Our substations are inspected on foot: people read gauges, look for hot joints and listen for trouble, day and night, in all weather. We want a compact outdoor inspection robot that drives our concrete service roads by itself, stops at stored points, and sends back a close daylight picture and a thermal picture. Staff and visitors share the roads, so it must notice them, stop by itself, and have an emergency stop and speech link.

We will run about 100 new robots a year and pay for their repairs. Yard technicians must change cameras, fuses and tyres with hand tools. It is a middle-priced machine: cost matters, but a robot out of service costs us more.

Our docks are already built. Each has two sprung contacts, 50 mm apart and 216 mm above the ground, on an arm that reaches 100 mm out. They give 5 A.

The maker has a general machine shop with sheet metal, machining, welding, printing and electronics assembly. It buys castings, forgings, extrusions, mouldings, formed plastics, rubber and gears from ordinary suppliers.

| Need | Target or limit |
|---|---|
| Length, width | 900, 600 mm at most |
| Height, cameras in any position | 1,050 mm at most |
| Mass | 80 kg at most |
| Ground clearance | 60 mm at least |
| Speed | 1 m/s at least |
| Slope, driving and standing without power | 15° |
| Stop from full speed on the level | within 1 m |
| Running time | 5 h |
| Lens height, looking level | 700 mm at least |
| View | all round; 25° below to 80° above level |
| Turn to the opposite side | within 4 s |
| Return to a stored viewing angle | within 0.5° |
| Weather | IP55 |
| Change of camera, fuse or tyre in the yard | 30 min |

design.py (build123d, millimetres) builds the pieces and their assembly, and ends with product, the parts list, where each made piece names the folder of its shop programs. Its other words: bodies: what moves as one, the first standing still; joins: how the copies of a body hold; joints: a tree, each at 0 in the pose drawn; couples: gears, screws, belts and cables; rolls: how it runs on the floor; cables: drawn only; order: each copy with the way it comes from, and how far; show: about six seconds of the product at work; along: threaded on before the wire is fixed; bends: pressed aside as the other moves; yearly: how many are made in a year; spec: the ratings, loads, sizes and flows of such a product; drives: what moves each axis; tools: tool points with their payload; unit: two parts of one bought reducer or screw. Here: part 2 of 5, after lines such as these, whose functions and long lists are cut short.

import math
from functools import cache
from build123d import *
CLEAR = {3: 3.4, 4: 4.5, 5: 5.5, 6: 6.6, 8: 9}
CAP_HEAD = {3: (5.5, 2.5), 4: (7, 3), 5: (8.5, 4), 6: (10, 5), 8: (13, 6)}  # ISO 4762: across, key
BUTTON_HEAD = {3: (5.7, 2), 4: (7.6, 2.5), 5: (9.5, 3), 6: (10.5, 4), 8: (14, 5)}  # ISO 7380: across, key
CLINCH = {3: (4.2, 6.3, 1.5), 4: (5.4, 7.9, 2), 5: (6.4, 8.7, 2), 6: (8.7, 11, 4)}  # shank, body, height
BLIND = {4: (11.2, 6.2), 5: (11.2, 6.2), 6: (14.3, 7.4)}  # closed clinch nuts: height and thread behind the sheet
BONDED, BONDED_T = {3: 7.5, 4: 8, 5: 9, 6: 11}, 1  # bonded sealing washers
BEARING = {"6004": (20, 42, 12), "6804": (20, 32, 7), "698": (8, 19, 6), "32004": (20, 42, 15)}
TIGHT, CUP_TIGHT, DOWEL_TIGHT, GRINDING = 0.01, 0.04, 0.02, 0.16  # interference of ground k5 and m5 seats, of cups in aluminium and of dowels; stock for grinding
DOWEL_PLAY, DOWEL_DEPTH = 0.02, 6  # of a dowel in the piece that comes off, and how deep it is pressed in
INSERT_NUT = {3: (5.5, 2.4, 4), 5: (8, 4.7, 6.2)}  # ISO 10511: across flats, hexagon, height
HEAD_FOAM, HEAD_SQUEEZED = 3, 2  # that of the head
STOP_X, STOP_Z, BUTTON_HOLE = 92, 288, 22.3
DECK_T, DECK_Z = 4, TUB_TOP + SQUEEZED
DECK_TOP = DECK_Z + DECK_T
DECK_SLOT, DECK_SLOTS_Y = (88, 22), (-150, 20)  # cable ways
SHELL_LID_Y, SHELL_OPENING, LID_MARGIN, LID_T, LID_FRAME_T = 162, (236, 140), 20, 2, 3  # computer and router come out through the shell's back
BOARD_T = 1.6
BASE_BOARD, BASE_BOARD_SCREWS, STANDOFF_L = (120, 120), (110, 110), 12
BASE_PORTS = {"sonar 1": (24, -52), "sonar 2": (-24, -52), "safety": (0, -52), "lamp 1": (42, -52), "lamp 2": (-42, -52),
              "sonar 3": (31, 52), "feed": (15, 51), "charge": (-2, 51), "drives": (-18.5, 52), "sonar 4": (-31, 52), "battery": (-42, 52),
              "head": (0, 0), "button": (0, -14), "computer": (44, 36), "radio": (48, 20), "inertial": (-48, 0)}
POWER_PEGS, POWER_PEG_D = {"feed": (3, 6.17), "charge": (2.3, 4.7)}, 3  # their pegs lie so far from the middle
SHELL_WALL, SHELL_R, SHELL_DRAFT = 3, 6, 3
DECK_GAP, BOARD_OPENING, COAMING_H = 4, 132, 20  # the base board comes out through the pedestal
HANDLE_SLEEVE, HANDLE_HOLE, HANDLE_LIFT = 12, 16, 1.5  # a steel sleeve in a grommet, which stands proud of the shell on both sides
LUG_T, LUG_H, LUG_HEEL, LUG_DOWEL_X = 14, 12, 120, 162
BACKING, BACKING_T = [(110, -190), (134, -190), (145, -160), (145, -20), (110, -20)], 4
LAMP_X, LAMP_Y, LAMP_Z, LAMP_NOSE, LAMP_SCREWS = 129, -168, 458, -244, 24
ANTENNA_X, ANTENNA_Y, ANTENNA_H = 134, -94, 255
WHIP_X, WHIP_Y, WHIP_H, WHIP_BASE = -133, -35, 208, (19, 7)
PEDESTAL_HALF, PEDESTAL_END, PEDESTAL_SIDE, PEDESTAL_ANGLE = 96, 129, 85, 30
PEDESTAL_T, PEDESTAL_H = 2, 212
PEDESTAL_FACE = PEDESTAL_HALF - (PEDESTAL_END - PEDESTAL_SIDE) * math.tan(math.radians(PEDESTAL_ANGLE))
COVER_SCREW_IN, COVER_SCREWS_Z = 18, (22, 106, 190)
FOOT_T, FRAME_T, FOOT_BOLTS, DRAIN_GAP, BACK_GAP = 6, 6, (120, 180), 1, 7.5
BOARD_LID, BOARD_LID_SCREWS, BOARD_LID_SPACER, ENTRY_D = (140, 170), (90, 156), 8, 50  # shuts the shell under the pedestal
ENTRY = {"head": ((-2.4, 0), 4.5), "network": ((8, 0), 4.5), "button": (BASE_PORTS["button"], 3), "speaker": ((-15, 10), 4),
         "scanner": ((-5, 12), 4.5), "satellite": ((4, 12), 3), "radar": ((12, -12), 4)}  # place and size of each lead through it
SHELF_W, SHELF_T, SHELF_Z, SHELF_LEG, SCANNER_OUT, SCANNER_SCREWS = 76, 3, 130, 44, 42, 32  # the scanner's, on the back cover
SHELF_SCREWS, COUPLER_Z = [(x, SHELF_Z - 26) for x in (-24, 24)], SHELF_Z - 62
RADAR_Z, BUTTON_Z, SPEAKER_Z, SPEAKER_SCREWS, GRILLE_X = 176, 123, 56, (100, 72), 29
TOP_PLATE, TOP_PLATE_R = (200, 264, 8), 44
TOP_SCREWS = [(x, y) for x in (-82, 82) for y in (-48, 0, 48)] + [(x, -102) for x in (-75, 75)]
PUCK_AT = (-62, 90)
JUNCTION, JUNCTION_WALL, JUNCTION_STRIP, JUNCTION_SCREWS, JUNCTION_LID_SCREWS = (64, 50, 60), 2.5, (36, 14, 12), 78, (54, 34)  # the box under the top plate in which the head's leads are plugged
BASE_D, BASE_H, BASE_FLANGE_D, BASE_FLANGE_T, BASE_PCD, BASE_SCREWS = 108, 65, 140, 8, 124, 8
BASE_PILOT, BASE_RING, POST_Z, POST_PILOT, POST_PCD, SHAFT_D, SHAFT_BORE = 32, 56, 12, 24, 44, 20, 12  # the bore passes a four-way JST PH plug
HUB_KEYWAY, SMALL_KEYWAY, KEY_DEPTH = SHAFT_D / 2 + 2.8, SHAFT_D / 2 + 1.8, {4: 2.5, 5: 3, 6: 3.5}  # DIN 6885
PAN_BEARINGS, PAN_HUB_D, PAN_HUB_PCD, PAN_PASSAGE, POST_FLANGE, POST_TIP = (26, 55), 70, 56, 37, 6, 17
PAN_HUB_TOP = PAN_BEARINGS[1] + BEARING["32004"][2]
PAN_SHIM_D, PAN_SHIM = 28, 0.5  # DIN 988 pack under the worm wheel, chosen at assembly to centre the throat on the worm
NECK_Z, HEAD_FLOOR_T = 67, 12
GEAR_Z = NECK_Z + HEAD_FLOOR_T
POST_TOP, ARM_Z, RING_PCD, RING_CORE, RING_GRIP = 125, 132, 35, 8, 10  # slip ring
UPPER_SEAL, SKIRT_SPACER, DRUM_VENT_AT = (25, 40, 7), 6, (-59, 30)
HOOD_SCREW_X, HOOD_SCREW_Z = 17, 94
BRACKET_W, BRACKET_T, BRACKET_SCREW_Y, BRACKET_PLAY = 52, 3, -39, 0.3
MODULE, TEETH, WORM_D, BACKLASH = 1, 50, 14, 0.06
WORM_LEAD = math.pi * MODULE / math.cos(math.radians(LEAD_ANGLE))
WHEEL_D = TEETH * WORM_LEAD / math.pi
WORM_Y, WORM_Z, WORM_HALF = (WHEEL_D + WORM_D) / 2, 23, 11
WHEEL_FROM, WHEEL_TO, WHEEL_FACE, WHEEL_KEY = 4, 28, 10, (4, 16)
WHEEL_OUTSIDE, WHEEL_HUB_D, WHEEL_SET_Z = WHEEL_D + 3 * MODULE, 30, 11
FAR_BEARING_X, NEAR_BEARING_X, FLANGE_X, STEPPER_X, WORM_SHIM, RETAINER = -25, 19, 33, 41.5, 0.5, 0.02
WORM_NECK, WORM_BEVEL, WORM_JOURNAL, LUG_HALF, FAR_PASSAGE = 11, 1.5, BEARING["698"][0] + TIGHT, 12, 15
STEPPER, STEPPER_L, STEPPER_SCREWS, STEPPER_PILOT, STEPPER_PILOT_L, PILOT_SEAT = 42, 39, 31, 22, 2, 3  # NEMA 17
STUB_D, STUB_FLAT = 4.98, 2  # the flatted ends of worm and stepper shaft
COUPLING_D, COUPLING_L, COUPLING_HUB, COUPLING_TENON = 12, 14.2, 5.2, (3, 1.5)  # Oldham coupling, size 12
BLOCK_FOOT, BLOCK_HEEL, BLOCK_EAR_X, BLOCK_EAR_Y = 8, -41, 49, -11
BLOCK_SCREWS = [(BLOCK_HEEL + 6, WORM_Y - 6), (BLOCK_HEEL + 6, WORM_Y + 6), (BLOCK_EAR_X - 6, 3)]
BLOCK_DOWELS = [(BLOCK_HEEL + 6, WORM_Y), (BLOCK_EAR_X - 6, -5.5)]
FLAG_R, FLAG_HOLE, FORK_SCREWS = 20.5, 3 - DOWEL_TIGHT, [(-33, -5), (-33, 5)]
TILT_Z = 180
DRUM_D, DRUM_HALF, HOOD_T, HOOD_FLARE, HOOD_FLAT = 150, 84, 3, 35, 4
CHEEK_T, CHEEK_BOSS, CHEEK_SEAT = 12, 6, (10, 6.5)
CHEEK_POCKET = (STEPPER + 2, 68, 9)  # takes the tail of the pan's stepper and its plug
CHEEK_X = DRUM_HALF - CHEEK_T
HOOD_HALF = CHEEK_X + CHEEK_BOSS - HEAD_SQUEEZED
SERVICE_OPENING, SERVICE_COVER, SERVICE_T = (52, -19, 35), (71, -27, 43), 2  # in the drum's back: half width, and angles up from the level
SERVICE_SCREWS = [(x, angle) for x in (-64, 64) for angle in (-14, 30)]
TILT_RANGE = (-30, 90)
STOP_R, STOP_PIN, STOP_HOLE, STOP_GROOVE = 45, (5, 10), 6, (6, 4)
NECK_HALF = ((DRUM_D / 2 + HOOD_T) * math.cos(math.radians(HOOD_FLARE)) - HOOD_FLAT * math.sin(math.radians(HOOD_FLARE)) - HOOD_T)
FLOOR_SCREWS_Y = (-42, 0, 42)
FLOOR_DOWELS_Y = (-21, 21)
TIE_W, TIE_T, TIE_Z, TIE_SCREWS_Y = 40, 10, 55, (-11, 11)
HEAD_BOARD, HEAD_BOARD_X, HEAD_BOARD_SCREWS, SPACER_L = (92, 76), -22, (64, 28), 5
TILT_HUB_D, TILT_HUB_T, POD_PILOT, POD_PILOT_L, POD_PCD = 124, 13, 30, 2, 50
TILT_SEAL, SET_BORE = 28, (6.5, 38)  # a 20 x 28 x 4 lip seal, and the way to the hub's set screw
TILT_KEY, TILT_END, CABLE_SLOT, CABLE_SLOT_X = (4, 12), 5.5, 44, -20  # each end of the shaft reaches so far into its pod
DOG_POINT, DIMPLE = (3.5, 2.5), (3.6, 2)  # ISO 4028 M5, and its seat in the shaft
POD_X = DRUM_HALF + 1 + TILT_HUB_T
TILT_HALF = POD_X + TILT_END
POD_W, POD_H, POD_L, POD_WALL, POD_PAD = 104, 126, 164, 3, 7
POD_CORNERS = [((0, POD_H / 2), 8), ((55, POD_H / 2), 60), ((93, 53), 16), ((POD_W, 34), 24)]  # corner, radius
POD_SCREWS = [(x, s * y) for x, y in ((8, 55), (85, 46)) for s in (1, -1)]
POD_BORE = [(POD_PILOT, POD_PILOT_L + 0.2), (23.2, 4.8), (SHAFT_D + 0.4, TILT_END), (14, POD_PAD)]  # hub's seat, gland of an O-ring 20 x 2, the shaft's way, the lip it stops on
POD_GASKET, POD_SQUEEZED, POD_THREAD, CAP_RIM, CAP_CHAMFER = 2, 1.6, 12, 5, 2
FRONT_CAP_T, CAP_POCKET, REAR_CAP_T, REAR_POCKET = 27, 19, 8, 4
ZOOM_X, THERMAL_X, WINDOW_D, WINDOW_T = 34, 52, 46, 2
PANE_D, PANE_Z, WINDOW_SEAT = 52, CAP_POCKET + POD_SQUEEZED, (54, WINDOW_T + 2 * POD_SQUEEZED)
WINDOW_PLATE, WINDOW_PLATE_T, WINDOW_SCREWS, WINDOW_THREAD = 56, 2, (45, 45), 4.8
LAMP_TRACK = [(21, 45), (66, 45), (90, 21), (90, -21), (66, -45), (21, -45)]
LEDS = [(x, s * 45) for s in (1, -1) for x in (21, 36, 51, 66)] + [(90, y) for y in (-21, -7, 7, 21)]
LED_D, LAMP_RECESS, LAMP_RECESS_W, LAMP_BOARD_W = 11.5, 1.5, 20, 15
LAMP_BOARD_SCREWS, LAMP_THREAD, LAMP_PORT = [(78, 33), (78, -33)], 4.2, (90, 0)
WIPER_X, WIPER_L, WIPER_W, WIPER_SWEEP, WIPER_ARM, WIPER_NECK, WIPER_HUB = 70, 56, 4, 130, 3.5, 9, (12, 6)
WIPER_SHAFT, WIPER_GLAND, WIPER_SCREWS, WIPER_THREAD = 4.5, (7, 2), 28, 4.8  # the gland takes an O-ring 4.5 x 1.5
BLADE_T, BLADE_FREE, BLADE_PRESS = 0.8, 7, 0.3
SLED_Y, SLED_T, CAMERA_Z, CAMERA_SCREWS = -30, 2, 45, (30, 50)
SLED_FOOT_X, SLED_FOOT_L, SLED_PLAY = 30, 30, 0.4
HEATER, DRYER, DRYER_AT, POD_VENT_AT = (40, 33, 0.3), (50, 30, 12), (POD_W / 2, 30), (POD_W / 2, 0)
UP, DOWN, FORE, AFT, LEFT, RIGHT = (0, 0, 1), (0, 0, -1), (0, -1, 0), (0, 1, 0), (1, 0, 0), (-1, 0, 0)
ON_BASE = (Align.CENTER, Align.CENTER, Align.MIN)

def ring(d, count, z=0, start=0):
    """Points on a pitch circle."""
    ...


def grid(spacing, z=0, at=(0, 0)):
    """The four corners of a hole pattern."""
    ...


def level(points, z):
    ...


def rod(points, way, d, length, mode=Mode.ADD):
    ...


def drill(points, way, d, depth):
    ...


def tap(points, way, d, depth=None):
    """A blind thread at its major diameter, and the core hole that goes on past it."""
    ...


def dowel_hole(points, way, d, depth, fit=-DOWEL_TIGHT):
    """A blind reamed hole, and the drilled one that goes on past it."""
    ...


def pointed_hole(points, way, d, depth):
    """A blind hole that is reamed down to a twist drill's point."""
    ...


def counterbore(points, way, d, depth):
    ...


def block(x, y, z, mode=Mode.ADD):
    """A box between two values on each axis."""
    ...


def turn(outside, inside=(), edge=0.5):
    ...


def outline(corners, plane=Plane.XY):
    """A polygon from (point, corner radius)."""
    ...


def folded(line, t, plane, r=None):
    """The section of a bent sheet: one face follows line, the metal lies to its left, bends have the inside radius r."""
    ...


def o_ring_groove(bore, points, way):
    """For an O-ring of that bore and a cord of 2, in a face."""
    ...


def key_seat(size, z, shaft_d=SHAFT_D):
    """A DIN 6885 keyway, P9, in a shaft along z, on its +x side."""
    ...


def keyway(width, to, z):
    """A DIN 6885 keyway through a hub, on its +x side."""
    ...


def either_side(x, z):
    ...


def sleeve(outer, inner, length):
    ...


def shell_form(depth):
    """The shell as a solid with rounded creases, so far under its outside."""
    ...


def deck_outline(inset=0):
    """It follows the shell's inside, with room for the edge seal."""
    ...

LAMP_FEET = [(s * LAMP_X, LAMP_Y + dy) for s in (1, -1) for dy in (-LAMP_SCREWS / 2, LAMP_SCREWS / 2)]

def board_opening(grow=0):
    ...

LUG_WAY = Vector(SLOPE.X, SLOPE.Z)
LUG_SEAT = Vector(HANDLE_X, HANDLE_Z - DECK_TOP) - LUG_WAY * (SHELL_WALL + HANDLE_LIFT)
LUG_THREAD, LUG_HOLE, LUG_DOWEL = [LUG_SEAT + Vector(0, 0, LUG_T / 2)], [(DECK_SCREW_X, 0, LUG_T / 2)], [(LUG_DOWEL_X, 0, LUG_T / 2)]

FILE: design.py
def make_handle_lug():
    """Leads a handle's pull past the shell into a deck screw and the tub, and is clocked by a dowel; x from the robot's middle, y up from the deck"""
    low, high = (tuple(LUG_SEAT + LUG_WAY.rotate(Axis.Z, 90) * far)[:2] for far in (-7, 7))
    corners = [((LUG_HEEL, 0), 0), ((176, 0), 0), (low, 1), (high, 1), ((165, high[1]), 4), ((155, LUG_H), 4), ((LUG_HEEL, LUG_H), 3)]
    with BuildPart() as lug:
        extrude(outline(corners), LUG_T, dir=UP)
        drill(LUG_HOLE, AFT, CLEAR[5], LUG_H)
        tap(LUG_THREAD, -LUG_WAY, 5)
        pointed_hole(LUG_DOWEL, AFT, 3 + DOWEL_PLAY, DECK_T + 1.5)
    return lug.part


def make_lamp_backing():
    """Spreads a knock on a spotlight or an antenna over the shell; turned over for the other side"""
    with BuildPart() as strip:
        extrude(outline([(p, 4) for p in BACKING]), BACKING_T, dir=UP)
        for points, d in ((LAMP_FEET[:2], CLEAR[5]), ([(LAMP_X, LAMP_Y)], 8), ([(ANTENNA_X, ANTENNA_Y), (-WHIP_X, WHIP_Y)], 12.5)):
            drill(level(points, 0), UP, d, BACKING_T)
    return strip.part


def on_cover(points, out=0):
    """Points (x, z) on the outside of a pedestal cover's flat, or so far before it."""
    return [(x, -PEDESTAL_END - out, z) for x, z in points]


SCANNER_AT = (0, -PEDESTAL_END - SCANNER_OUT, SHELF_Z)


def make_scanner_shelf():
    """Hangs on the back cover, where the scanner sees both sides and the rear"""
    wall, middle, half = -PEDESTAL_END, SCANNER_AT[1], SHELF_W / 2
    with BuildPart() as shelf:
        extrude(folded([(wall, SHELF_Z - SHELF_LEG), (wall, SHELF_Z), (middle, SHELF_Z)], SHELF_T, Plane.YZ), half, both=True)
        with BuildSketch(Plane.XY.offset(SHELF_Z)):
            with Locations((0, middle)):
                Circle(half)
                Rectangle(SHELF_W, SHELF_W, align=(Align.CENTER, Align.MIN), mode=Mode.SUBTRACT)
        extrude(amount=-SHELF_T)
        drill([SCANNER_AT], DOWN, 16, SHELF_T)
        drill(level(either_side(SCANNER_SCREWS / 2, middle), SHELF_Z), DOWN, CLEAR[4], SHELF_T)
        drill(on_cover(SHELF_SCREWS), FORE, CLEAR[4], SHELF_T)
    return shelf.part


def bevel(i, j, along, under=0):
    """A point on the pedestal's bevel in the quarter (i, j), so far from the side and so far under the outside."""
    a = math.radians(PEDESTAL_ANGLE)
    return (i * (PEDESTAL_HALF - along * math.sin(a) - under * math.cos(a)), j * (PEDESTAL_SIDE + along * math.cos(a) - under * math.sin(a)))


def bevel_way(i, j):
    """Square into that bevel."""
    return (Vector(bevel(i, j, 0, 1)) - Vector(bevel(i, j, 0))).normalized()


def cover_screws(i, j, under=0):
    return [(*bevel(i, j, COVER_SCREW_IN, under), z) for z in COVER_SCREWS_Z]


def make_pedestal_side():
    """Its flanges lie under the covers and carry their clinch nuts. What seeps in at these laps runs off the board's lid and out over the shell."""
    t = PEDESTAL_T
    knee = PEDESTAL_SIDE - t / math.sin(math.radians(PEDESTAL_ANGLE))
    with BuildPart() as side:
        extrude(folded([bevel(1, -1, 32, t), (PEDESTAL_HALF, -knee), (PEDESTAL_HALF, knee), bevel(1, 1, 32, t)], t, Plane.XY.offset(DRAIN_GAP)), PEDESTAL_H - DRAIN_GAP, dir=UP)
        for j in (1, -1):
            drill(cover_screws(1, j, t), bevel_way(1, j), CLINCH[4][0], t)
    return side.part


def pedestal_cover(gap):
    line = [bevel(-1, -1, 1), (-PEDESTAL_FACE, -PEDESTAL_END), (PEDESTAL_FACE, -PEDESTAL_END), bevel(1, -1, 1)]
    extrude(folded(line, PEDESTAL_T, Plane.XY.offset(gap)), PEDESTAL_H - gap - 0.5, dir=UP)
    for i in (1, -1):
        drill(cover_screws(i, -1), bevel_way(i, -1), CLEAR[4] + 0.5, PEDESTAL_T)


SPEAKER_HOLES = [(i * SPEAKER_SCREWS[0] / 2, j * SPEAKER_SCREWS[1] / 2) for i in (-1, 0, 1) for j in (-1, 1)]


def make_pedestal_front():
    with BuildPart() as cover:
        pedestal_cover(DRAIN_GAP)
        drill([(0, -PEDESTAL_END, z) for z in (RADAR_Z, BUTTON_Z)], AFT, BUTTON_HOLE, PEDESTAL_T)
        drill([(x, -PEDESTAL_END, SPEAKER_Z + z) for x, z in SPEAKER_HOLES], AFT, CLEAR[4], PEDESTAL_T)
        with BuildSketch(Plane.XZ.offset(PEDESTAL_END)):
            with Locations(*either_side(GRILLE_X, SPEAKER_Z - 4)):
                with GridLocations(0, 6, 1, 6):
                    SlotOverall(17, 3)
        extrude(amount=-PEDESTAL_T, mode=Mode.SUBTRACT)
    return cover.part


def make_pedestal_back():
    """The way to the junction box; it slides off over the shell's lid"""
    with BuildPart() as cover:
        pedestal_cover(BACK_GAP)
        drill(on_cover(SHELF_SCREWS), AFT, CLINCH[4][0], PEDESTAL_T)
        drill(on_cover([(0, COUPLER_Z)]), AFT, 12.4, PEDESTAL_T)
    return cover.part


def pedestal_inside():
    """The outline that fits between the sides, under their flanges and the covers."""
    t, a = PEDESTAL_T, math.radians(PEDESTAL_ANGLE)
    under = 2 * t + 0.1
    first, last = (t + 0.1 - under * math.cos(a)) / math.sin(a), (PEDESTAL_END - PEDESTAL_SIDE - t - 0.2 + under * math.sin(a)) / math.cos(a)
    half = [bevel(1, 1, first, under), bevel(1, 1, last, under), bevel(-1, 1, last, under), bevel(-1, 1, first, under)]
    return outline([(p, 4) for p in half + [(-x, -y) for x, y in half]])


def make_pedestal_foot():
    with BuildPart() as foot:
        extrude(pedestal_inside(), FOOT_T, dir=UP)
        extrude(board_opening(4), FOOT_T, mode=Mode.SUBTRACT)
        drill(grid(FOOT_BOLTS), UP, CLEAR[8], FOOT_T)
        drill(grid(BOARD_LID_SCREWS), UP, 4, FOOT_T)
    return foot.part


def make_board_lid():
    """Pressed onto the coaming's lip, it shuts the electronics' space off from the pedestal"""
    with BuildPart() as lid:
        with BuildSketch():
            RectangleRounded(*BOARD_LID, 10)
            Circle(ENTRY_D / 2, mode=Mode.SUBTRACT)
        extrude(amount=LID_T)
        drill(grid(BOARD_LID_SCREWS), UP, CLEAR[4], LID_T)
    return lid.part


def make_pedestal_frame():
    with BuildPart() as frame:
        with BuildSketch():
            add(pedestal_inside())
            RectangleRounded(142, 206, 16, mode=Mode.SUBTRACT)
        extrude(amount=FRAME_T)
        drill(level(TOP_SCREWS, 0), UP, 5, FRAME_T)
    return frame.part


JUNCTION_HOLES = either_side(JUNCTION_SCREWS / 2, 0)


def make_top_plate():
    *size, t = TOP_PLATE
    with BuildPart() as plate:
        with BuildSketch():
            RectangleRounded(*size, TOP_PLATE_R)
        extrude(amount=t)
        drill([(0, 0, 0)], UP, BASE_PILOT + 0.5, t)
        drill(level(TOP_SCREWS, 0), UP, CLEAR[5], t)
        drill(ring(BASE_PCD, BASE_SCREWS), UP, 6, t)
        drill([(*PUCK_AT, 0)], UP, 12, t)
        drill(level(JUNCTION_HOLES, 0), UP, 4, t)
    return plate.part


# Pan axis

def make_head_base():
    """The fixed neck: it carries the post and the lip seal."""
    with BuildPart() as base:
        turn([(BASE_PILOT, -4, 0), (BASE_FLANGE_D, 0, BASE_FLANGE_T), (BASE_D, BASE_FLANGE_T, BASE_H)],
             [(POST_PILOT, -4, POST_Z), (82, POST_Z, BASE_H - 8), (85, BASE_H - 8, BASE_H)], 1)
        drill(ring(BASE_PCD, BASE_SCREWS), UP, CLEAR[6], BASE_FLANGE_T)
        drill(ring(POST_PCD, 4), UP, 5, POST_Z)
        o_ring_groove(BASE_RING, [(0, 0, 0)], UP)
    return base.part


POST_NUT_Z = GEAR_Z + WHEEL_TO
POST_RELIEF = (18.4, POST_NUT_Z - 3, POST_NUT_Z - 0.5)
WHEEL_KEY_Z = (WHEEL_FROM + WHEEL_TO) / 2 - 1


def make_pan_post():
    """The hollow shaft that stands still; the head turns round it. Both cones slide on it, so that the nut can set their preload."""
    with BuildPart() as post:
        turn([(POST_PILOT - 0.03, POST_Z - 5, POST_Z), (POST_PCD + 11, POST_Z, POST_Z + POST_FLANGE), (26, POST_Z + POST_FLANGE, PAN_BEARINGS[0]),
              (SHAFT_D - 0.02, PAN_BEARINGS[0], POST_NUT_Z - 3), POST_RELIEF,
              (SHAFT_D, POST_NUT_Z - 0.5, POST_NUT_Z + 8), (POST_TIP, POST_NUT_Z + 8, POST_TOP)], [(SHAFT_BORE, POST_Z - 5, POST_TOP)])  # M20 x 1 for a KM4 nut
        drill(ring(POST_PCD, 4, POST_Z), UP, CLEAR[5], POST_FLANGE)
        key_seat(WHEEL_KEY, GEAR_Z + WHEEL_KEY_Z)
    return post.part


def make_pan_hub():
    """The cups of both pan bearings are pressed back to back against its rib; the lip seal runs on its collar."""
    _, bore, width = BEARING["32004"]
    foot, rib = PAN_BEARINGS[0] - 2, (PAN_BEARINGS[0] + width, PAN_BEARINGS[1])
    with BuildPart() as hub:
        turn([(52, foot, PAN_HUB_TOP - 20), (PAN_HUB_D - 0.03, PAN_HUB_TOP - 20, PAN_HUB_TOP)],
             [(bore - CUP_TIGHT, foot, rib[0]), (PAN_PASSAGE, *rib), (bore - CUP_TIGHT, rib[1], PAN_HUB_TOP)])
        tap(ring(PAN_HUB_PCD, 4, PAN_HUB_TOP, 45), DOWN, 5)
    return hub.part


def make_pan_spacer():
    """The upper lip seal runs on it, so both pan bearings are shut in with their grease."""
    return sleeve(UPPER_SEAL[0], SHAFT_D + 0.2, GEAR_Z + WHEEL_FROM - PAN_SHIM - PAN_HUB_TOP)


def gearbox_holes(z, way):
    """Threads and dowel holes for a worm block, and threads for its home sensor, in the face at z."""
    tap(level(BLOCK_SCREWS, z), way, 4)
    dowel_hole(level(BLOCK_DOWELS, z), way, 3, DOWEL_DEPTH)
    tap(level(FORK_SCREWS, z), way, 3)


FLOOR_HALF, BRACKET_Y = NECK_HALF - HOOD_T - HEAD_SQUEEZED, HOOD_T + BRACKET_PLAY - NECK_HALF
UPPER_SEAT = (UPPER_SEAL[1], UPPER_SEAL[2] + 0.5)
HUB_SEAT = (PAN_HUB_D, PAN_HUB_TOP - NECK_Z)  # H7: it holds the centre distance of the pan's worm
BRACKET_SCREWS = either_side(HOOD_SCREW_X, BRACKET_SCREW_Y)
BACK_SCREWS = [(x, FLOOR_HALF, HEAD_FLOOR_T / 2) for x in (-55, 55)]


def make_head_floor():
    """Dowels locate both cheeks and the pan's worm block on it; its ends are bedded in flange sealant, and the drum breathes through a membrane vent beside the neck."""
    with BuildPart() as floor:
        Box(2 * CHEEK_X, 2 * FLOOR_HALF, HEAD_FLOOR_T, align=ON_BASE)
        drill([(0, 0, 0)], UP, *HUB_SEAT)
        drill([(0, 0, 0)], UP, PAN_PASSAGE, HEAD_FLOOR_T)
        drill([(0, 0, HEAD_FLOOR_T)], DOWN, *UPPER_SEAT)
        drill(level([DRUM_VENT_AT], 0), UP, 12, HEAD_FLOOR_T)  # M12 x 1.5
        counterbore(ring(PAN_HUB_PCD, 4, HEAD_FLOOR_T, 45), DOWN, 5, HEAD_FLOOR_T)
        gearbox_holes(HEAD_FLOOR_T, DOWN)
        tap(level(BRACKET_SCREWS, HEAD_FLOOR_T), DOWN, 4)
        for s in (1, -1):
            tap([(s * CHEEK_X, y, HEAD_FLOOR_T / 2) for y in FLOOR_SCREWS_Y], (-s, 0, 0), 5)
            pointed_hole([(s * CHEEK_X, y, HEAD_FLOOR_T / 2) for y in FLOOR_DOWELS_Y], (-s, 0, 0), 4 - DOWEL_TIGHT, DOWEL_DEPTH)
        tap(BACK_SCREWS, FORE, 4)
    return floor.part


def make_skirt_gasket():
    """Stuck to an edge of the floor, it seals a skirt of the hood from one cheek's gasket to the other's"""
    with BuildPart() as gasket:
        Box(2 * (CHEEK_X + CHEEK_BOSS), HEAD_FLOOR_T, HEAD_FOAM, align=ON_BASE)
        drill([(x, 0, 0) for x, _, _ in BACK_SCREWS], UP, SKIRT_SPACER, HEAD_FOAM)
    return gasket.part


def make_ring_bracket():
    """Carries the slip ring's body over the post, and takes the hood's front screws."""
    t, top = BRACKET_T, ARM_Z - GEAR_Z
    with BuildPart() as bracket:
        extrude(folded([(25, top), (BRACKET_Y, top), (BRACKET_Y, 0), (BRACKET_SCREW_Y + 7, 0)], t, Plane.YZ), BRACKET_W / 2, both=True)
        drill([(0, 0, top)], DOWN, 22.5, t)
        drill(ring(RING_PCD, 3, top, 90), DOWN, 3, t)
        drill(level(BRACKET_SCREWS, top), DOWN, 8, t)
        drill(level(BRACKET_SCREWS, 0), UP, CLEAR[4], t)
        drill([(s * HOOD_SCREW_X, BRACKET_Y, HOOD_SCREW_Z - GEAR_Z) for s in (1, -1)], AFT, CLINCH[4][0], t)
    return bracket.part


# Worm drive

FLANK = math.tan(math.radians(20))


def gap_edge(r, h, side):
    """The point at the radius r, h off the wheel's middle plane, up to which the worm sweeps out the tooth gap on +y."""
    def swept(at):
        away = WORM_Y - r * math.cos(at)
        middle = -WORM_LEAD * math.atan2(h, away) / math.tau
        half = WORM_LEAD / 4 + BACKLASH / 2 - (math.hypot(away, h) - WORM_D / 2) * FLANK
        return at - (r * math.sin(at) - middle - side * half) / (WHEEL_D / 2)

    angle = side * max(side * swept(math.radians(k / 4)) for k in range(-100, 101))
    return r * math.sin(angle), r * math.cos(angle)


def tooth_gap():
    """Lofted through five sections; its root follows the worm's tip."""
    with BuildPart() as gap:
        for h in (k * (WHEEL_FACE + 0.4) / 4 for k in range(-2, 3)):
            root, top = WORM_Y - math.sqrt((WORM_D / 2 + 1.25 * MODULE) ** 2 - h * h), WHEEL_OUTSIDE / 2 + 0.2
            with BuildSketch(Plane.XY.offset(WORM_Z + h)):
                with BuildLine():
                    left, right = (ThreePointArc(*(gap_edge(r, h, side) for r in (root, (root + top) / 2, top))) for side in (-1, 1))
                    Line(left @ 0, right @ 0)
                    Line(left @ 1, right @ 1)
                make_face()
        loft()
    return gap.part


@cache
def make_worm_wheel():
    """A stock wheel, bored, keyed and drilled by its maker; a pin in its side is the home flag.

    Its throat wraps the worm, so the teeth touch along lines: 240 MPa at 8 N m by DIN 3996, where the bronze bears 425. It runs in synthetic worm-gear grease.
    """
    start, gap = WHEEL_TO - WHEEL_FACE, tooth_gap()
    with BuildPart() as wheel:
        turn([(WHEEL_HUB_D, WHEEL_FROM, start), (WHEEL_OUTSIDE, start, WHEEL_TO)], [(SHAFT_D, WHEEL_FROM, WHEEL_TO)], 0.3)
        with Locations((0, 0, WORM_Z)):
            Torus(WORM_Y, WORM_D / 2 - MODULE, mode=Mode.SUBTRACT)
        add([Rot(0, 0, 360 * k / TEETH) * gap for k in range(TEETH)], mode=Mode.SUBTRACT)
        keyway(WHEEL_KEY[0], SMALL_KEYWAY, (WHEEL_FROM, WHEEL_TO))
        drill([(0, 0, WHEEL_SET_Z)], AFT, 4, WHEEL_HUB_D / 2)
        drill([(FLAG_R, 0, start)], UP, FLAG_HOLE, WHEEL_FACE)
    return wheel.part


WORM_ROOT = WORM_D - 2.5 * MODULE
WORM_GROOVE = WORM_LEAD / 2 - 2.5 * MODULE * FLANK  # its width at the root


FAR_SEAT_X, STUB_X = (x + BEARING["698"][2] for x in (FAR_BEARING_X, NEAR_BEARING_X))
PILOT_X = STEPPER_X - STEPPER_PILOT_L
COUPLING_X = PILOT_X - COUPLING_L
WORM_END = COUPLING_X + COUPLING_HUB


def worm_blank(stock=0):
    """The thread's ends are bevelled; stock is left on the journals' diameters for grinding."""
    journal, tip = WORM_JOURNAL + stock, WORM_D / 2 + MODULE
    with BuildPart() as blank:
        turn([(journal, FAR_BEARING_X, FAR_SEAT_X), (WORM_NECK, FAR_SEAT_X, -WORM_HALF), (2 * tip, -WORM_HALF, WORM_HALF),
              (WORM_NECK, WORM_HALF, NEAR_BEARING_X), (journal, NEAR_BEARING_X, STUB_X), (STUB_D + stock, STUB_X, WORM_END)], edge=0.4)
        for s in (1, -1):
            corner = ((tip - WORM_BEVEL, s * WORM_HALF), (tip + 1, s * WORM_HALF), (tip + 1, s * (WORM_HALF - WORM_BEVEL - 1)))
            revolve(outline([(p, 0) for p in corner], Plane.XZ), Axis.Z, mode=Mode.SUBTRACT)
    return blank.part


def make_worm():
    """Single start, right hand, self-locking; a flatted stub takes the coupling, so the stepper's shaft bears torque alone."""
    root, depth = WORM_ROOT / 2, 2.5 * MODULE
    mouth = WORM_GROOVE / 2 + depth * FLANK
    section = outline([(p, 0) for p in ((root, -WORM_GROOVE / 2), (root + depth, -mouth), (root + depth, mouth), (root, WORM_GROOVE / 2))], Plane.XZ)
    groove = sweep(section, Edge.make_helix(WORM_LEAD, WORM_LEAD, root), is_frenet=True)
    blank = worm_blank()
    with BuildPart() as worm:
        add(blank)
        for k in range(-4, 4):
            add(Pos(0, 0, k * WORM_LEAD) * groove, mode=Mode.SUBTRACT)
        block((-3, 3), (STUB_FLAT, 3), (COUPLING_X + 0.5, WORM_END), Mode.SUBTRACT)
    return worm.part


def make_worm_spacer():
    """Lies round the coupling, and passes the worm's thrust from the near bearing to shim and stepper."""
    return sleeve(BEARING["698"][1] - 0.1, 16, PILOT_X - WORM_SHIM - STUB_X)

STEPPER_HOLES = [(FLANGE_X, y, z) for y, z, _ in grid((STEPPER_SCREWS,) * 2, at=(WORM_Y, WORM_Z))]


def make_worm_block():
    """Both worm bearings, bedded in a removable retainer, and the stepper's pilot slide into one line of bores. A shim sets the end play, two dowels the mesh."""
    wing, lug, ear = STEPPER / 2, LUG_HALF, BLOCK_EAR_Y - WORM_Y
    with BuildPart() as bearer:
        foot = [((BLOCK_HEEL, -lug), 3), ((FLANGE_X, -lug), 0), ((FLANGE_X, ear), 4), ((BLOCK_EAR_X, ear), 3), ((BLOCK_EAR_X, -wing - 1), 0), ((STEPPER_X, -wing - 1), 0),
                ((STEPPER_X, wing), 0), ((FLANGE_X, wing), 2), ((FLANGE_X, lug), 0), ((BLOCK_HEEL, lug), 3)]
        plan = Plane.XY.shift_origin((0, WORM_Y))
        extrude(outline(foot, plan), BLOCK_FOOT, dir=UP)
        for ends in ((FAR_BEARING_X - 4, FAR_SEAT_X), (NEAR_BEARING_X, FLANGE_X)):
            block(ends, (WORM_Y - lug, WORM_Y + lug), (0, WORM_Z + lug))
        extrude(outline([((FLANGE_X, -wing), 2), ((STEPPER_X, -wing), 0), ((STEPPER_X, wing), 0), ((FLANGE_X, wing), 2)], plan), WORM_Z + wing, dir=UP)
        drill([(STEPPER_X, WORM_Y, WORM_Z)], RIGHT, STEPPER_PILOT + RETAINER, PILOT_SEAT)
        drill([(STEPPER_X, WORM_Y, WORM_Z)], RIGHT, BEARING["698"][1] + RETAINER, STEPPER_X - NEAR_BEARING_X)
        drill([(FAR_SEAT_X, WORM_Y, WORM_Z)], RIGHT, BEARING["698"][1] + RETAINER, BEARING["698"][2])
        drill([(FAR_SEAT_X, WORM_Y, WORM_Z)], RIGHT, FAR_PASSAGE, 10)
        drill(STEPPER_HOLES, LEFT, CLEAR[3], STEPPER_X - FLANGE_X)
        drill(level(BLOCK_SCREWS, 0), UP, CLEAR[4], BLOCK_FOOT)
        drill(level(BLOCK_DOWELS, 0), UP, 3 + DOWEL_PLAY, BLOCK_FOOT)
    return bearer.part


# Tilt axis

NECK_DROP = TILT_Z - NECK_Z


def keyhole(inset):
    """The outline of drum and neck, so far under the hood's outside; x is across the head's depth, y up from the tilt axis."""
    a, r = math.radians(HOOD_FLARE), DRUM_D / 2 - inset
    drum = Vector(r * math.cos(a), -r * math.sin(a))
    flat = drum - Vector(math.sin(a), math.cos(a)) * HOOD_FLAT
    neck = Vector(NECK_HALF - inset, flat.Y - (HOOD_T + inset) * math.sin(a))
    with BuildSketch() as shape:
        with BuildLine():
            Line(drum, flat)
            TangentArc(flat, neck, tangent=flat - drum)
            Line(neck, (neck.X, -NECK_DROP))
            mirror(about=Plane.YZ)
            Line((neck.X, -NECK_DROP), (-neck.X, -NECK_DROP))
            ThreePointArc(drum, (0, r), (-drum.X, drum.Y))
        make_face()
    return shape.sketch


def hood_section():
    with BuildSketch() as section:
        add(keyhole(0))
        add(keyhole(HOOD_T), mode=Mode.SUBTRACT)
    return section.sketch


def drum_patch(size, r, t, corner):
    """A piece of a tube round the tilt axis, from the radius r outward; size is its half width and two angles."""
    half, low, high = size
    with BuildPart() as patch:
        with BuildSketch(Plane.XY.rotated((low, 0, 0))):
            with Locations((0, r + t / 2)):
                Rectangle(2 * half, t)
        revolve(axis=Axis.X, revolution_arc=high - low)
        fillet([edge for edge in patch.edges() if abs(edge.length - t) < 0.01], corner)
    return patch.part


def service_screws(r):
    """A place for each screw of the service cover at that radius, its z outward."""
    return [Rot(angle, 0, 0) * Plane((x, r, 0), z_dir=AFT).location for x, angle in SERVICE_SCREWS]


def service_holes(d):
    for place in service_screws(DRUM_D / 2 - HOOD_T - 1):
        drill([place.position], Plane(place).z_dir, d, 10)


def service_opening():
    return drum_patch(SERVICE_OPENING, DRUM_D / 2 - HOOD_T - 1, 8, 6)


def make_hood():
    """Rolled sheet that slides onto the cheeks' bosses. Its skirts are sprung over the floor's gaskets and drawn in by their screws."""
    opening = service_opening()
    with BuildPart() as hood:
        extrude(Plane.YZ * hood_section(), HOOD_HALF, both=True)
        add(opening, mode=Mode.SUBTRACT)
        service_holes(3)
        drill([(s * HOOD_SCREW_X, -NECK_HALF, HOOD_SCREW_Z - TILT_Z) for s in (1, -1)], AFT, CLEAR[4], HOOD_T)
        drill([(x, NECK_HALF, z - NECK_DROP) for x, _, z in BACK_SCREWS], FORE, CLEAR[4], HOOD_T)
    return hood.part


def make_hood_gasket():
    with BuildPart() as gasket:
        extrude(hood_section(), HEAD_FOAM)
    return gasket.part


SERVICE_R, SERVICE_CORNER, SPACER_HOLE = DRUM_D / 2 + HEAD_SQUEEZED, 6, 5.5


def make_service_cover():
    """Gives way to the head board and its plugs while the pods stay on"""
    patch = drum_patch(SERVICE_COVER, SERVICE_R, SERVICE_T, SERVICE_CORNER)
    with BuildPart() as cover:
        add(patch)
        service_holes(CLEAR[3])
    return cover.part


def make_service_gasket():
    patch, opening = drum_patch(SERVICE_COVER, SERVICE_R - HEAD_FOAM, HEAD_FOAM, SERVICE_CORNER), service_opening()
    with BuildPart() as gasket:
        add(patch)
        add(opening, mode=Mode.SUBTRACT)
        service_holes(SPACER_HOLE)
    return gasket.part


CHEEK_SCREWS = [(y, HEAD_FLOOR_T / 2 - NECK_DROP) for y in FLOOR_SCREWS_Y] + [(y, TIE_Z) for y in TIE_SCREWS_Y]
CHEEK_DOWELS = [(y, HEAD_FLOOR_T / 2 - NECK_DROP) for y in FLOOR_DOWELS_Y]


def cheek_pocket():
    width, height, _ = CHEEK_POCKET
    with BuildSketch() as pocket:
        with Locations((-WORM_Y, GEAR_Z + WORM_Z - TILT_Z + (height - width) / 2)):
            RectangleRounded(width, height, 6)
    return pocket.sketch


def skirt_notches():
    """In the boss's lower corners, for the ends of the skirts' gaskets."""
    with BuildSketch() as notches:
        with Locations(*either_side(FLOOR_HALF + 10, -NECK_DROP)):
            RectangleRounded(20, 2 * HEAD_FLOOR_T + 9, 5.2)
    return notches.sketch


def make_cheek():
    """End plate of the drum, with a tilt bearing and its seal; z runs inward from its inner face. Both are cut for the worm block, the stop pin and the pan's stepper."""
    _, bore, width = BEARING["6804"]
    with BuildPart() as cheek:
        extrude(keyhole(HOOD_T + 0.2), -CHEEK_BOSS)
        extrude(skirt_notches(), -CHEEK_BOSS, mode=Mode.SUBTRACT)
        extrude(Pos(0, 0, -CHEEK_BOSS) * keyhole(0), CHEEK_BOSS - CHEEK_T)
        extrude(cheek_pocket(), -CHEEK_POCKET[2], mode=Mode.SUBTRACT)
        drill([(0, 0, 0)], DOWN, bore, width)
        drill([(0, 0, 0)], DOWN, TILT_SEAL, CHEEK_T)
        drill(level(CHEEK_SCREWS, -CHEEK_T), UP, CLEAR[5], CHEEK_T)
        drill(level(CHEEK_SCREWS, -CHEEK_T), UP, *CHEEK_SEAT)
        dowel_hole([(0, STOP_R, -CHEEK_T)], UP, STOP_PIN[0], STOP_HOLE)
        dowel_hole(level(CHEEK_DOWELS, 0), DOWN, 4, DOWEL_DEPTH + 1, DOWEL_PLAY)
        dowel_hole([(y, -x, 0) for x, y in BLOCK_DOWELS], DOWN, 3, DOWEL_DEPTH)
        tap([(y, -x, 0) for x, y in BLOCK_SCREWS], DOWN, 4)
        tap([(y, -x, 0) for x, y in FORK_SCREWS], DOWN, 3)
    return cheek.part


def make_tie_bar():
    """Joins the cheeks at the top and carries the head board."""
    with BuildPart() as bar:
        Box(2 * CHEEK_X, TIE_W, TIE_T)
        for s in (1, -1):
            tap([(s * CHEEK_X, y, 0) for y in TIE_SCREWS_Y], (-s, 0, 0), 5)
        drill([(x, y, -TIE_T / 2) for x, y, _ in grid(HEAD_BOARD_SCREWS, at=(HEAD_BOARD_X, 0))], UP, 3, TIE_T)
    return bar.part


TILT_KEY_Z, TILT_COLLAR = POD_X - TILT_HUB_T / 2 + 0.5, (24, WHEEL_TO - CHEEK_X, CHEEK_X)
TILT_SEATS = [(SHAFT_D - 0.03, -TILT_HALF, -DRUM_HALF), (SHAFT_D - RETAINER, -DRUM_HALF, TILT_COLLAR[1]),
              (SHAFT_D + TIGHT, CHEEK_X, DRUM_HALF), (SHAFT_D - 0.03, DRUM_HALF, TILT_HALF)]
DIMPLES = [(0, s * SHAFT_D / 2, -s * (POD_X - TILT_HUB_T / 2)) for s in (1, -1)]


def tilt_blank(seats):
    with BuildPart() as blank:
        turn(sorted([*seats, TILT_COLLAR], key=lambda step: step[1]), [(SHAFT_BORE, -TILT_HALF, TILT_HALF)])
    return blank.part


def make_tilt_shaft():
    """Hollow, with a slot through which both pods' cables come in; z runs from the geared end to the other.

    The worm wheel slides on over the seat of the bearing at that end, which is then bedded in a removable retainer.
    """
    blank = tilt_blank(TILT_SEATS)
    with BuildPart() as shaft:
        add(blank)
        key_seat(WHEEL_KEY, WHEEL_KEY_Z - CHEEK_X)
        for s in (1, -1):
            key_seat(TILT_KEY, s * TILT_KEY_Z)
        for mouth, way in zip(DIMPLES, (FORE, AFT)):
            drill([mouth], way, *DIMPLE)
        with BuildSketch(Plane.XZ):
            with Locations((0, -CABLE_SLOT_X)):
                SlotOverall(CABLE_SLOT, SHAFT_BORE - 1, rotation=90)
        extrude(amount=-15, mode=Mode.SUBTRACT)
    return shaft.part


def make_tilt_spacer():
    """Lapped to length at assembly, which sets the shaft's end play."""
    return sleeve(23.6, SHAFT_D + 0.2, WHEEL_FROM)


def make_tilt_hub():
    """Screwed to its pod, keyed on the shaft and held by a set screw whose dog point enters the shaft; z = 0 is the pod's wall.

    On the left, the stop pin runs in its groove and meets an end 2.6 degrees past the range, so homing can't wind up the cables.
    """
    with BuildPart() as hub:
        turn([(TILT_HUB_D, -TILT_HUB_T, 0), (POD_PILOT - 0.05, 0, POD_PILOT_L)], [(SHAFT_D, -TILT_HUB_T, POD_PILOT_L)])
        keyway(TILT_KEY[0], SMALL_KEYWAY, (-TILT_HUB_T, POD_PILOT_L))
        with BuildSketch(Plane.XY.offset(-TILT_HUB_T)):
            SlotArc(Edge.make_circle(STOP_R, start_angle=TILT_RANGE[0] - 2, end_angle=TILT_RANGE[1] + 2), STOP_GROOVE[0])
        extrude(amount=STOP_GROOVE[1], dir=UP, mode=Mode.SUBTRACT)
        counterbore(ring(POD_PCD, 4, -TILT_HUB_T, 45), UP, 5, TILT_HUB_T)
        mouth = [(0, -TILT_HUB_D / 2, -TILT_HUB_T / 2)]
        drill(mouth, AFT, 5, TILT_HUB_D / 2)
        drill(mouth, AFT, *SET_BORE)
    return hub.part


# Pods

def pod_outline():
    return outline([((x, -y), r) for (x, y), r in POD_CORNERS] + POD_CORNERS[::-1])


def pod_room(wall):
    """The outline inside a wall, round the four screw bosses."""
    (x1, y1), (x2, y2), boss = POD_SCREWS[0], POD_SCREWS[2], 5.5
    top = POD_H / 2 - wall
    upper = [((wall, y1 - boss), 3.2), ((x1 + boss, y1 - boss), 4), ((x1 + boss, top), 3.2), ((55, top), 50), ((x2 - boss, top - 6.6), 3.2),
             ((x2 - boss, y2 - boss), 5), ((POD_W - wall - 4.4, y2 - boss), 3.2), ((POD_W - wall, 33), 20)]
    return outline([((x, -y), r) for (x, y), r in upper] + upper[::-1])


def pod_section():
    """The extrusion: a pad for the hub, and a guide on each side for the sled."""
    with BuildSketch() as room:
        add(pod_room(POD_WALL))
        with Locations((0, (SLED_Y - 5 + 26) / 2)):
            RectangleRounded(2 * POD_PAD, 26 - SLED_Y + 5, 1.5, mode=Mode.SUBTRACT)
        with Locations((POD_W, SLED_Y - SLED_T / 2)):
            RectangleRounded(2 * POD_PAD, 8, 1.5, mode=Mode.SUBTRACT)
        with Locations((POD_W / 2, SLED_Y - (SLED_T - SLED_PLAY) / 2)):
            Rectangle(POD_W - 2 * POD_WALL, SLED_T + SLED_PLAY)
    with BuildSketch() as section:
        add(pod_outline())
        add(room.sketch, mode=Mode.SUBTRACT)
    return section.sketch


SLED_SCREWS = [(SLED_FOOT_X, -POD_H / 2, s * CAMERA_Z) for s in (1, -1)]


def make_pod_body():
    with BuildPart() as body:
        extrude(pod_section(), POD_L / 2, both=True)
        for s in (1, -1):
            tap(level(POD_SCREWS, s * POD_L / 2), (0, 0, -s), 3, POD_THREAD)
        for step in POD_BORE:
            drill([(0, 0, 0)], LEFT, *step)
        drill([(0, y, z) for y, z, _ in ring(POD_PCD, 4, start=45)], LEFT, 5, POD_PAD)
        drill(SLED_SCREWS, AFT, CLEAR[3], POD_WALL)
    return body.part


def make_pod_gasket():
    with BuildPart() as gasket:
        with BuildSketch():
            add(pod_outline())
            add(pod_room(CAP_RIM), mode=Mode.SUBTRACT)
        extrude(amount=POD_GASKET)
        drill(level(POD_SCREWS, 0), UP, CLEAR[3], POD_GASKET)
    return gasket.part


def pod_cap(cap, t, pocket):
    extrude(pod_outline(), t)
    chamfer(cap.faces().sort_by(Axis.Z)[-1].edges(), CAP_CHAMFER)
    extrude(pod_room(CAP_RIM), pocket, mode=Mode.SUBTRACT)
    counterbore(level(POD_SCREWS, t), DOWN, 3, t)


def window_screws(x):
    return grid(WINDOW_SCREWS, CAP_POCKET, (x, 0))


def window_seat(x):
    """The pane goes in from inside, behind a lip."""
    drill([(x, 0, CAP_POCKET)], UP, *WINDOW_SEAT)
    drill([(x, 0, CAP_POCKET)], UP, WINDOW_D, FRONT_CAP_T)
    tap(window_screws(x), UP, 3, WINDOW_THREAD)


def make_window_gasket():
    """One lies on each side of a pane"""
    with BuildPart() as gasket:
        with BuildSketch():
            Circle(WINDOW_SEAT[0] / 2 - 0.4)
            Circle(WINDOW_D / 2 + 0.3, mode=Mode.SUBTRACT)
        extrude(amount=POD_GASKET)
    return gasket.part


def make_window_plate():
    """Screwed down on the cap's floor, it clamps the pane against the lip and squeezes both its gaskets by a fifth"""
    with BuildPart() as plate:
        with BuildSketch():
            RectangleRounded(WINDOW_PLATE, WINDOW_PLATE, 5)
            Circle(WINDOW_D / 2 - 1, mode=Mode.SUBTRACT)
        extrude(amount=WINDOW_PLATE_T)
        drill(grid(WINDOW_SCREWS), UP, CLEAR[3], WINDOW_PLATE_T)
    return plate.part


def make_rear_cap():
    with BuildPart() as cap:
        pod_cap(cap, REAR_CAP_T, REAR_POCKET)
        drill(level([POD_VENT_AT], REAR_CAP_T), DOWN, 12.5, REAR_CAP_T)  # for the membrane vent
    return cap.part


def make_thermal_cap():
    with BuildPart() as cap:
        pod_cap(cap, FRONT_CAP_T, CAP_POCKET)
        window_seat(THERMAL_X)
    return cap.part


def lamp_track(width):
    """The C round the window on which the lamps sit."""
    with BuildSketch() as track:
        with BuildLine():
            FilletPolyline(LAMP_TRACK, radius=12)
            offset(amount=width / 2)
        make_face()
    return track.sketch


def make_zoom_cap():
    with BuildPart() as cap:
        pod_cap(cap, FRONT_CAP_T, CAP_POCKET)
        window_seat(ZOOM_X)
        extrude(Pos(0, 0, FRONT_CAP_T) * lamp_track(LAMP_RECESS_W), -LAMP_RECESS, mode=Mode.SUBTRACT)
        drill(level(LEDS, FRONT_CAP_T), DOWN, LED_D, FRONT_CAP_T)
        tap(level(LAMP_BOARD_SCREWS, CAP_POCKET), UP, 3, LAMP_THREAD)
        drill([(WIPER_X, 0, FRONT_CAP_T)], DOWN, WIPER_SHAFT + 0.5, FRONT_CAP_T)
        drill([(WIPER_X, 0, CAP_POCKET)], UP, *WIPER_GLAND)
        tap([(WIPER_X, s * WIPER_SCREWS / 2, CAP_POCKET) for s in (1, -1)], UP, 3, WIPER_THREAD)
    return cap.part


def make_lamp_cover():
    """Clear sheet over the lamps, bonded flush so that the wiper runs across it."""
    with BuildPart() as cover:
        extrude(lamp_track(LAMP_RECESS_W - 0.6), LAMP_RECESS)
    return cover.part


def make_wiper_arm():
    """Parked it points along -y."""
    d, height = WIPER_HUB
    with BuildPart() as arm:
        with BuildSketch() as plan:
            Circle(d / 2)
            with Locations((0, -WIPER_L / 2)):
                Rectangle(WIPER_W, WIPER_L)
            fillet(plan.vertices().group_by(Axis.Y)[1], 2.2)
        extrude(amount=height)
        block((-d, d), (-WIPER_L, -WIPER_NECK), (WIPER_ARM, height), Mode.SUBTRACT)
        drill([(0, 0, 0)], UP, WIPER_SHAFT, height)
        drill([(0, 0, height / 2)], AFT, 3, d / 2)
    return arm.part


def make_wiper_blade():
    """A lip that is bonded to the arm's side and lies over on the glass with about 1 N; it is slender enough to buckle and turn over at the end of a stroke."""
    with BuildPart() as blade:
        block((0, BLADE_FREE + WIPER_ARM), (-WIPER_L, -WIPER_NECK - 1), (0, BLADE_T))
    return blade.part


CAMERA_AT, SERVER_AT = [(x - POD_W / 2, CAMERA_Z) for x in (THERMAL_X, ZOOM_X)], (0, -CAMERA_Z)
SLED_FEET = [[(side * (POD_W / 2 - x), z, SLED_T) for x, _, z in SLED_SCREWS] for side in (1, -1)]


def make_sled():
    """Lies on the ledges of the pod's guides, screwed down by two feet under camera and encoder; drilled for either pod. It looks along +y."""
    with BuildPart() as sled:
        with BuildSketch():
            RectangleRounded(POD_W - 2 * POD_WALL - 0.6, POD_L - 6, 2)
        extrude(amount=SLED_T)
        drill([p for at in (*CAMERA_AT, SERVER_AT) for p in grid(CAMERA_SCREWS, 0, at)], UP, CLEAR[3], SLED_T)
        drill(SLED_FEET[0] + SLED_FEET[1], DOWN, CLINCH[3][0], SLED_T)
    return sled.part


# Circuit boards

def make_base_board():
    """Self-resetting fuses, 12 V and 5 V rails, charge relay, switches for computer and lamps, and the motion controller."""
    with BuildPart() as board:
        with BuildSketch():
            RectangleRounded(*BASE_BOARD, 3)
        extrude(amount=BOARD_T)
        drill(grid(BASE_BOARD_SCREWS), UP, 3.2, BOARD_T)
        drill([Vector(BASE_PORTS[port]) + (x, s * y) for port, (x, y) in POWER_PEGS.items() for s in (1, -1)], UP, POWER_PEG_D, BOARD_T)
    return board.part


def make_head_board():
    """Two stepper drivers, the pods' 12 V rail and the head's controller."""
    with BuildPart() as board:
        with BuildSketch():
            RectangleRounded(*HEAD_BOARD, 3)
        extrude(amount=BOARD_T)
        drill(grid(HEAD_BOARD_SCREWS), UP, 3.2, BOARD_T)
    return board.part


def make_lamp_board():
    """Twelve white LEDs in four strings."""
    with BuildPart() as board:
        extrude(lamp_track(LAMP_BOARD_W), BOARD_T)
        drill(level(LAMP_BOARD_SCREWS, 0), UP, 3.2, BOARD_T)
    return board.part


# Standard parts

def shank(d, length):
    revolve(outline([(p, 0) for p in ((0, 0), (0, -length), (0.39 * d, -length), (d / 2, 0.11 * d - length), (d / 2, 0))], Plane.XZ), Axis.Z)


def hexagon(flats, z0, z1, mode=Mode.ADD):
    with BuildSketch(Plane.XY.offset(z0)) as section:
        RegularPolygon(flats / 2, 6, major_radius=False)
    extrude(section.sketch, z1 - z0, mode=mode)


@cache
def make_cap_screw(d, length):
    head, key = CAP_HEAD[d]
    with BuildPart() as screw:
        shank(d, length)
        revolve(outline([(p, 0) for p in ((0, 0), (head / 2, 0), (head / 2, 0.9 * d), (head / 2 - 0.1 * d, d), (0, d))], Plane.XZ), Axis.Z)
        hexagon(key, 0.45 * d, d, Mode.SUBTRACT)
    return screw.part


@cache
def make_button_screw(d, length):
    head, key = BUTTON_HEAD[d]
    with BuildPart() as screw:
        shank(d, length)
        revolve(outline([(p, 0) for p in ((0, 0), (head / 2, 0), (head / 2, 0.08 * d), (0.43 * head, 0.28 * d), (0.22 * head + 0.2, 0.55 * d), (0, 0.55 * d))], Plane.XZ), Axis.Z)
        hexagon(key, 0.2 * d, 0.55 * d, Mode.SUBTRACT)
    return screw.part


@cache
def make_set_screw(d, length):
    with BuildPart() as screw:
        shank(d, length)
        hexagon(d / 2, -0.5 * d, 0, Mode.SUBTRACT)
    return screw.part


def make_dog_screw(d, length):
    across, long = DOG_POINT
    with BuildPart() as screw:
        turn([(across, -length, long - length), (d, long - length, 0)], edge=0.3)
        hexagon(d / 2, -0.5 * d, 0, Mode.SUBTRACT)
    return screw.part


def make_dowel(d, length):
    with BuildPart() as pin:
        turn([(d, 0, length)], edge=0.1 * d)
    return pin.part


def make_weld_stud():
    with BuildPart() as stud:
        turn([(6.5, 0, 0.8), (5, 0.8, 16)], edge=0.3)
    return stud.part


@cache
def make_nut(d, flats, height):
    with BuildPart() as nut:
        hexagon(flats, 0, height)
        drill([(0, 0, 0)], UP, d, height)
    return nut.part


def make_insert_nut(d):
    """With a nylon ring."""
    flats, metal, height = INSERT_NUT[d]
    with BuildPart() as nut:
        hexagon(flats, 0, metal)
        rod([(0, 0, metal)], UP, flats - 0.5, height - metal)
        drill([(0, 0, 0)], UP, d, height)
    return nut.part


@cache
def make_clinch_nut(d):
    neck, body, height = CLINCH[d]
    with BuildPart() as nut:
        turn([(neck, -0.9, 0), (body, 0, height)], [(d, -0.9, height)], 0)
    return nut.part


@cache
def make_blind_nut(d):
    """A clinch nut with a closed end, through which no water passes."""
    (neck, body, _), (height, depth) = CLINCH[d], BLIND[d]
    with BuildPart() as nut:
        turn([(neck, -0.9, 0), (body, 0, 2), (d + 1.6, 2, height)], [(d, -0.9, depth + 1), (0, depth + 1, height)], 0)
    return nut.part


@cache
def make_bonded_washer(d):
    """Drawn as thick as its rubber lip, which the screw squeezes down to its steel ring."""
    with BuildPart() as washer:
        turn([(BONDED[d], -0.1, BONDED_T + 0.1)], [(d + 0.1, -0.1, BONDED_T + 0.1)], 0)
    return washer.part


@cache
def make_ring(outer, inner, height):
    with BuildPart() as piece:
        turn([(outer, 0, height)], [(inner, 0, height)] if inner else (), 0)
    return piece.part


def make_inner_ring(name):
    bore, outside, width = BEARING[name]
    with BuildPart() as piece:
        turn([(bore + 0.32 * (outside - bore), 0, width)], [(bore, 0, width)], 0.3)
    return piece.part


def make_outer_ring(name):
    bore, outside, width = BEARING[name]
    with BuildPart() as piece:
        turn([(outside, 0, width)], [(bore + 0.32 * (outside - bore) + 0.6, 0, width)], 0.3)
    return piece.part


def make_taper_ring(cup):
    """Cone with its rollers, or cup, which is 12 wide; the cone's wide face is at z = 0."""
    bore, outside, width = BEARING["32004"]
    points = ((17.48, width - 12), (outside / 2, width - 12), (outside / 2, width), (15.4, width)) if cup else ((bore / 2, 0), (17.9, 0), (15.3, width), (bore / 2, width))
    with BuildPart() as piece:
        revolve(outline([(p, 0) for p in points], Plane.XZ), Axis.Z)
    return piece.part


def make_lip_seal(shaft, bore, width):
    """Its closed face is at z = width."""
    r, lip = bore / 2 + 0.1, shaft / 2
    points = ((r, 0), (r, width), (lip + 0.8, width), (lip - 0.1, 0.35 * width), (lip + 0.8, 0.15 * width), (lip + 1.6, 0.15 * width), (lip + 1.9, width - 1.2), (r - 1.2, width - 1.2), (r - 1.2, 0))
    with BuildPart() as seal:
        revolve(outline([(p, 0) for p in points], Plane.XZ), Axis.Z)
    return seal.part


def make_o_ring(bore, cord):
    with BuildPart() as seal:
        Torus((bore + cord) / 2, cord / 2)
    return seal.part


def make_circlip():
    with BuildPart() as clip:
        turn([(44.5, 0, 1.75)], [(37, 0, 1.75)], 0)
        block((0, 25), (-4, 4), (0, 1.75), Mode.SUBTRACT)
    return clip.part


def make_key(size, shaft_d=SHAFT_D):
    """As it lies in its seat, on the +x side of a shaft along z."""
    with BuildPart() as key:
        with BuildSketch(Plane.YZ.offset(shaft_d / 2 - KEY_DEPTH[size[0]])):
            SlotOverall(size[1], size[0], rotation=90)
        extrude(amount=size[0])
    return key.part


def make_lock_nut():
    """KM4."""
    with BuildPart() as nut:
        turn([(32, 0, 6)], [(SHAFT_D, 0, 6)])
        with PolarLocations(16, 4):
            Box(4, 4, 12, mode=Mode.SUBTRACT)
    return nut.part


def make_gland():
    with BuildPart() as gland:
        turn([(12, -8, 5.5), (16.7, 5.5, 22)], edge=1.5)
        hexagon(15, 0, 3.5)
        drill([(0, 0, -8)], UP, 5, 30)
    return gland.part


def make_coupler():
    with BuildPart() as coupler:
        turn([(12, -16, 3), (13, 3, 14)], edge=1)
        hexagon(17, 0, 3)
    return coupler.part


def make_vent():
    with BuildPart() as vent:
        turn([(12, -8, 3), (16, 3, 8)], edge=1)
        hexagon(17, 0, 3)
    return vent.part


def make_deck_seal():
    """Clipped round the deck's edge; the shell presses its bulb by 1.4 of 5.4, which is more than the formed shell strays."""
    reach, edge, opening = shell_form(SHELL_WALL - 1.4), deck_outline(), deck_outline(7)
    with BuildPart() as seal:
        add(reach)
        block((-300, 300), (-400, 400), (DECK_Z - 1.5, DECK_TOP + 1.5), Mode.INTERSECT)
        extrude(Pos(0, 0, DECK_Z) * edge, DECK_T, dir=UP, mode=Mode.SUBTRACT)
        extrude(Pos(0, 0, DECK_Z) * opening, 10, both=True, mode=Mode.SUBTRACT)
    return seal.part


def make_coaming():
    """Clipped round the shell's opening: what drains from the pedestal stays outside it. z = 0 is the shell's top."""
    layers = [(board_opening(grow), *z) for grow, *z in ((6, -SHELL_WALL - 1.5, -SHELL_WALL), (0, -SHELL_WALL, 0), (6, 0, 1.5), (1, 1.5, COAMING_H))]
    way = board_opening(-1.5)
    with BuildPart() as coaming:
        for section, z0, z1 in layers:
            extrude(Pos(0, 0, z0) * section, z1 - z0)
        extrude(way, COAMING_H, both=True, mode=Mode.SUBTRACT)
    return coaming.part


def make_cable_entry():
    """Split, so that it closes round leads that have their plugs on; z = 0 is the lid's underside."""
    with BuildPart() as entry:
        turn([(ENTRY_D + 4, -1.5, 0), (ENTRY_D + 0.4, 0, LID_T), (ENTRY_D + 6, LID_T, 10)])
        for at, d in ENTRY.values():
            drill(level([at], 10), DOWN, d, 12)
    return entry.part


def make_handle_grommet():
    """Seals round a handle's sleeve and lets the shell grow by 1 each way; z = 0 is the shell's outside."""
    lip = HANDLE_LIFT + 0.3
    with BuildPart() as grommet:
        turn([(HANDLE_HOLE + 4, -SHELL_WALL - lip, -SHELL_WALL), (HANDLE_HOLE, -SHELL_WALL, 0), (HANDLE_HOLE + 4, 0, lip)], [(HANDLE_SLEEVE, -SHELL_WALL - lip, lip)], 0.3)
    return grommet.part


def make_bung(bore, rim, length):
    """A rubber plug for a shaft's bore, with a hole for a lead or a slip ring's core; z = 0 is the shaft's end."""
    with BuildPart() as bung:
        turn([(SHAFT_BORE + 0.4, -length, 0), (rim, 0, 1)], [(bore, -length, 1)], 0.3)
    return bung.part


def make_slot_liner():
    """Guards the cables against the edges of the tilt shaft's slot."""
    with BuildPart() as liner:
        with BuildSketch(Plane.XZ.offset(-SHAFT_BORE / 2)):
            with Locations((0, -CABLE_SLOT_X)):
                SlotOverall(CABLE_SLOT, SHAFT_BORE - 1, rotation=90)
                SlotOverall(CABLE_SLOT - 2, SHAFT_BORE - 3, rotation=90, mode=Mode.SUBTRACT)
        extrude(amount=-8)
    return liner.part


def make_grommet():
    length, width = DECK_SLOT
    with BuildPart() as grommet:
        for grow, z0, z1 in ((5, -1.5, 0), (0, 0, DECK_T), (5, DECK_T, DECK_T + 1.5)):
            with BuildSketch(Plane.XY.offset(z0)):
                SlotOverall(length + grow, width + grow)
                SlotOverall(length - 4, width - 4, mode=Mode.SUBTRACT)
            extrude(amount=z1 - z0)
    return grommet.part
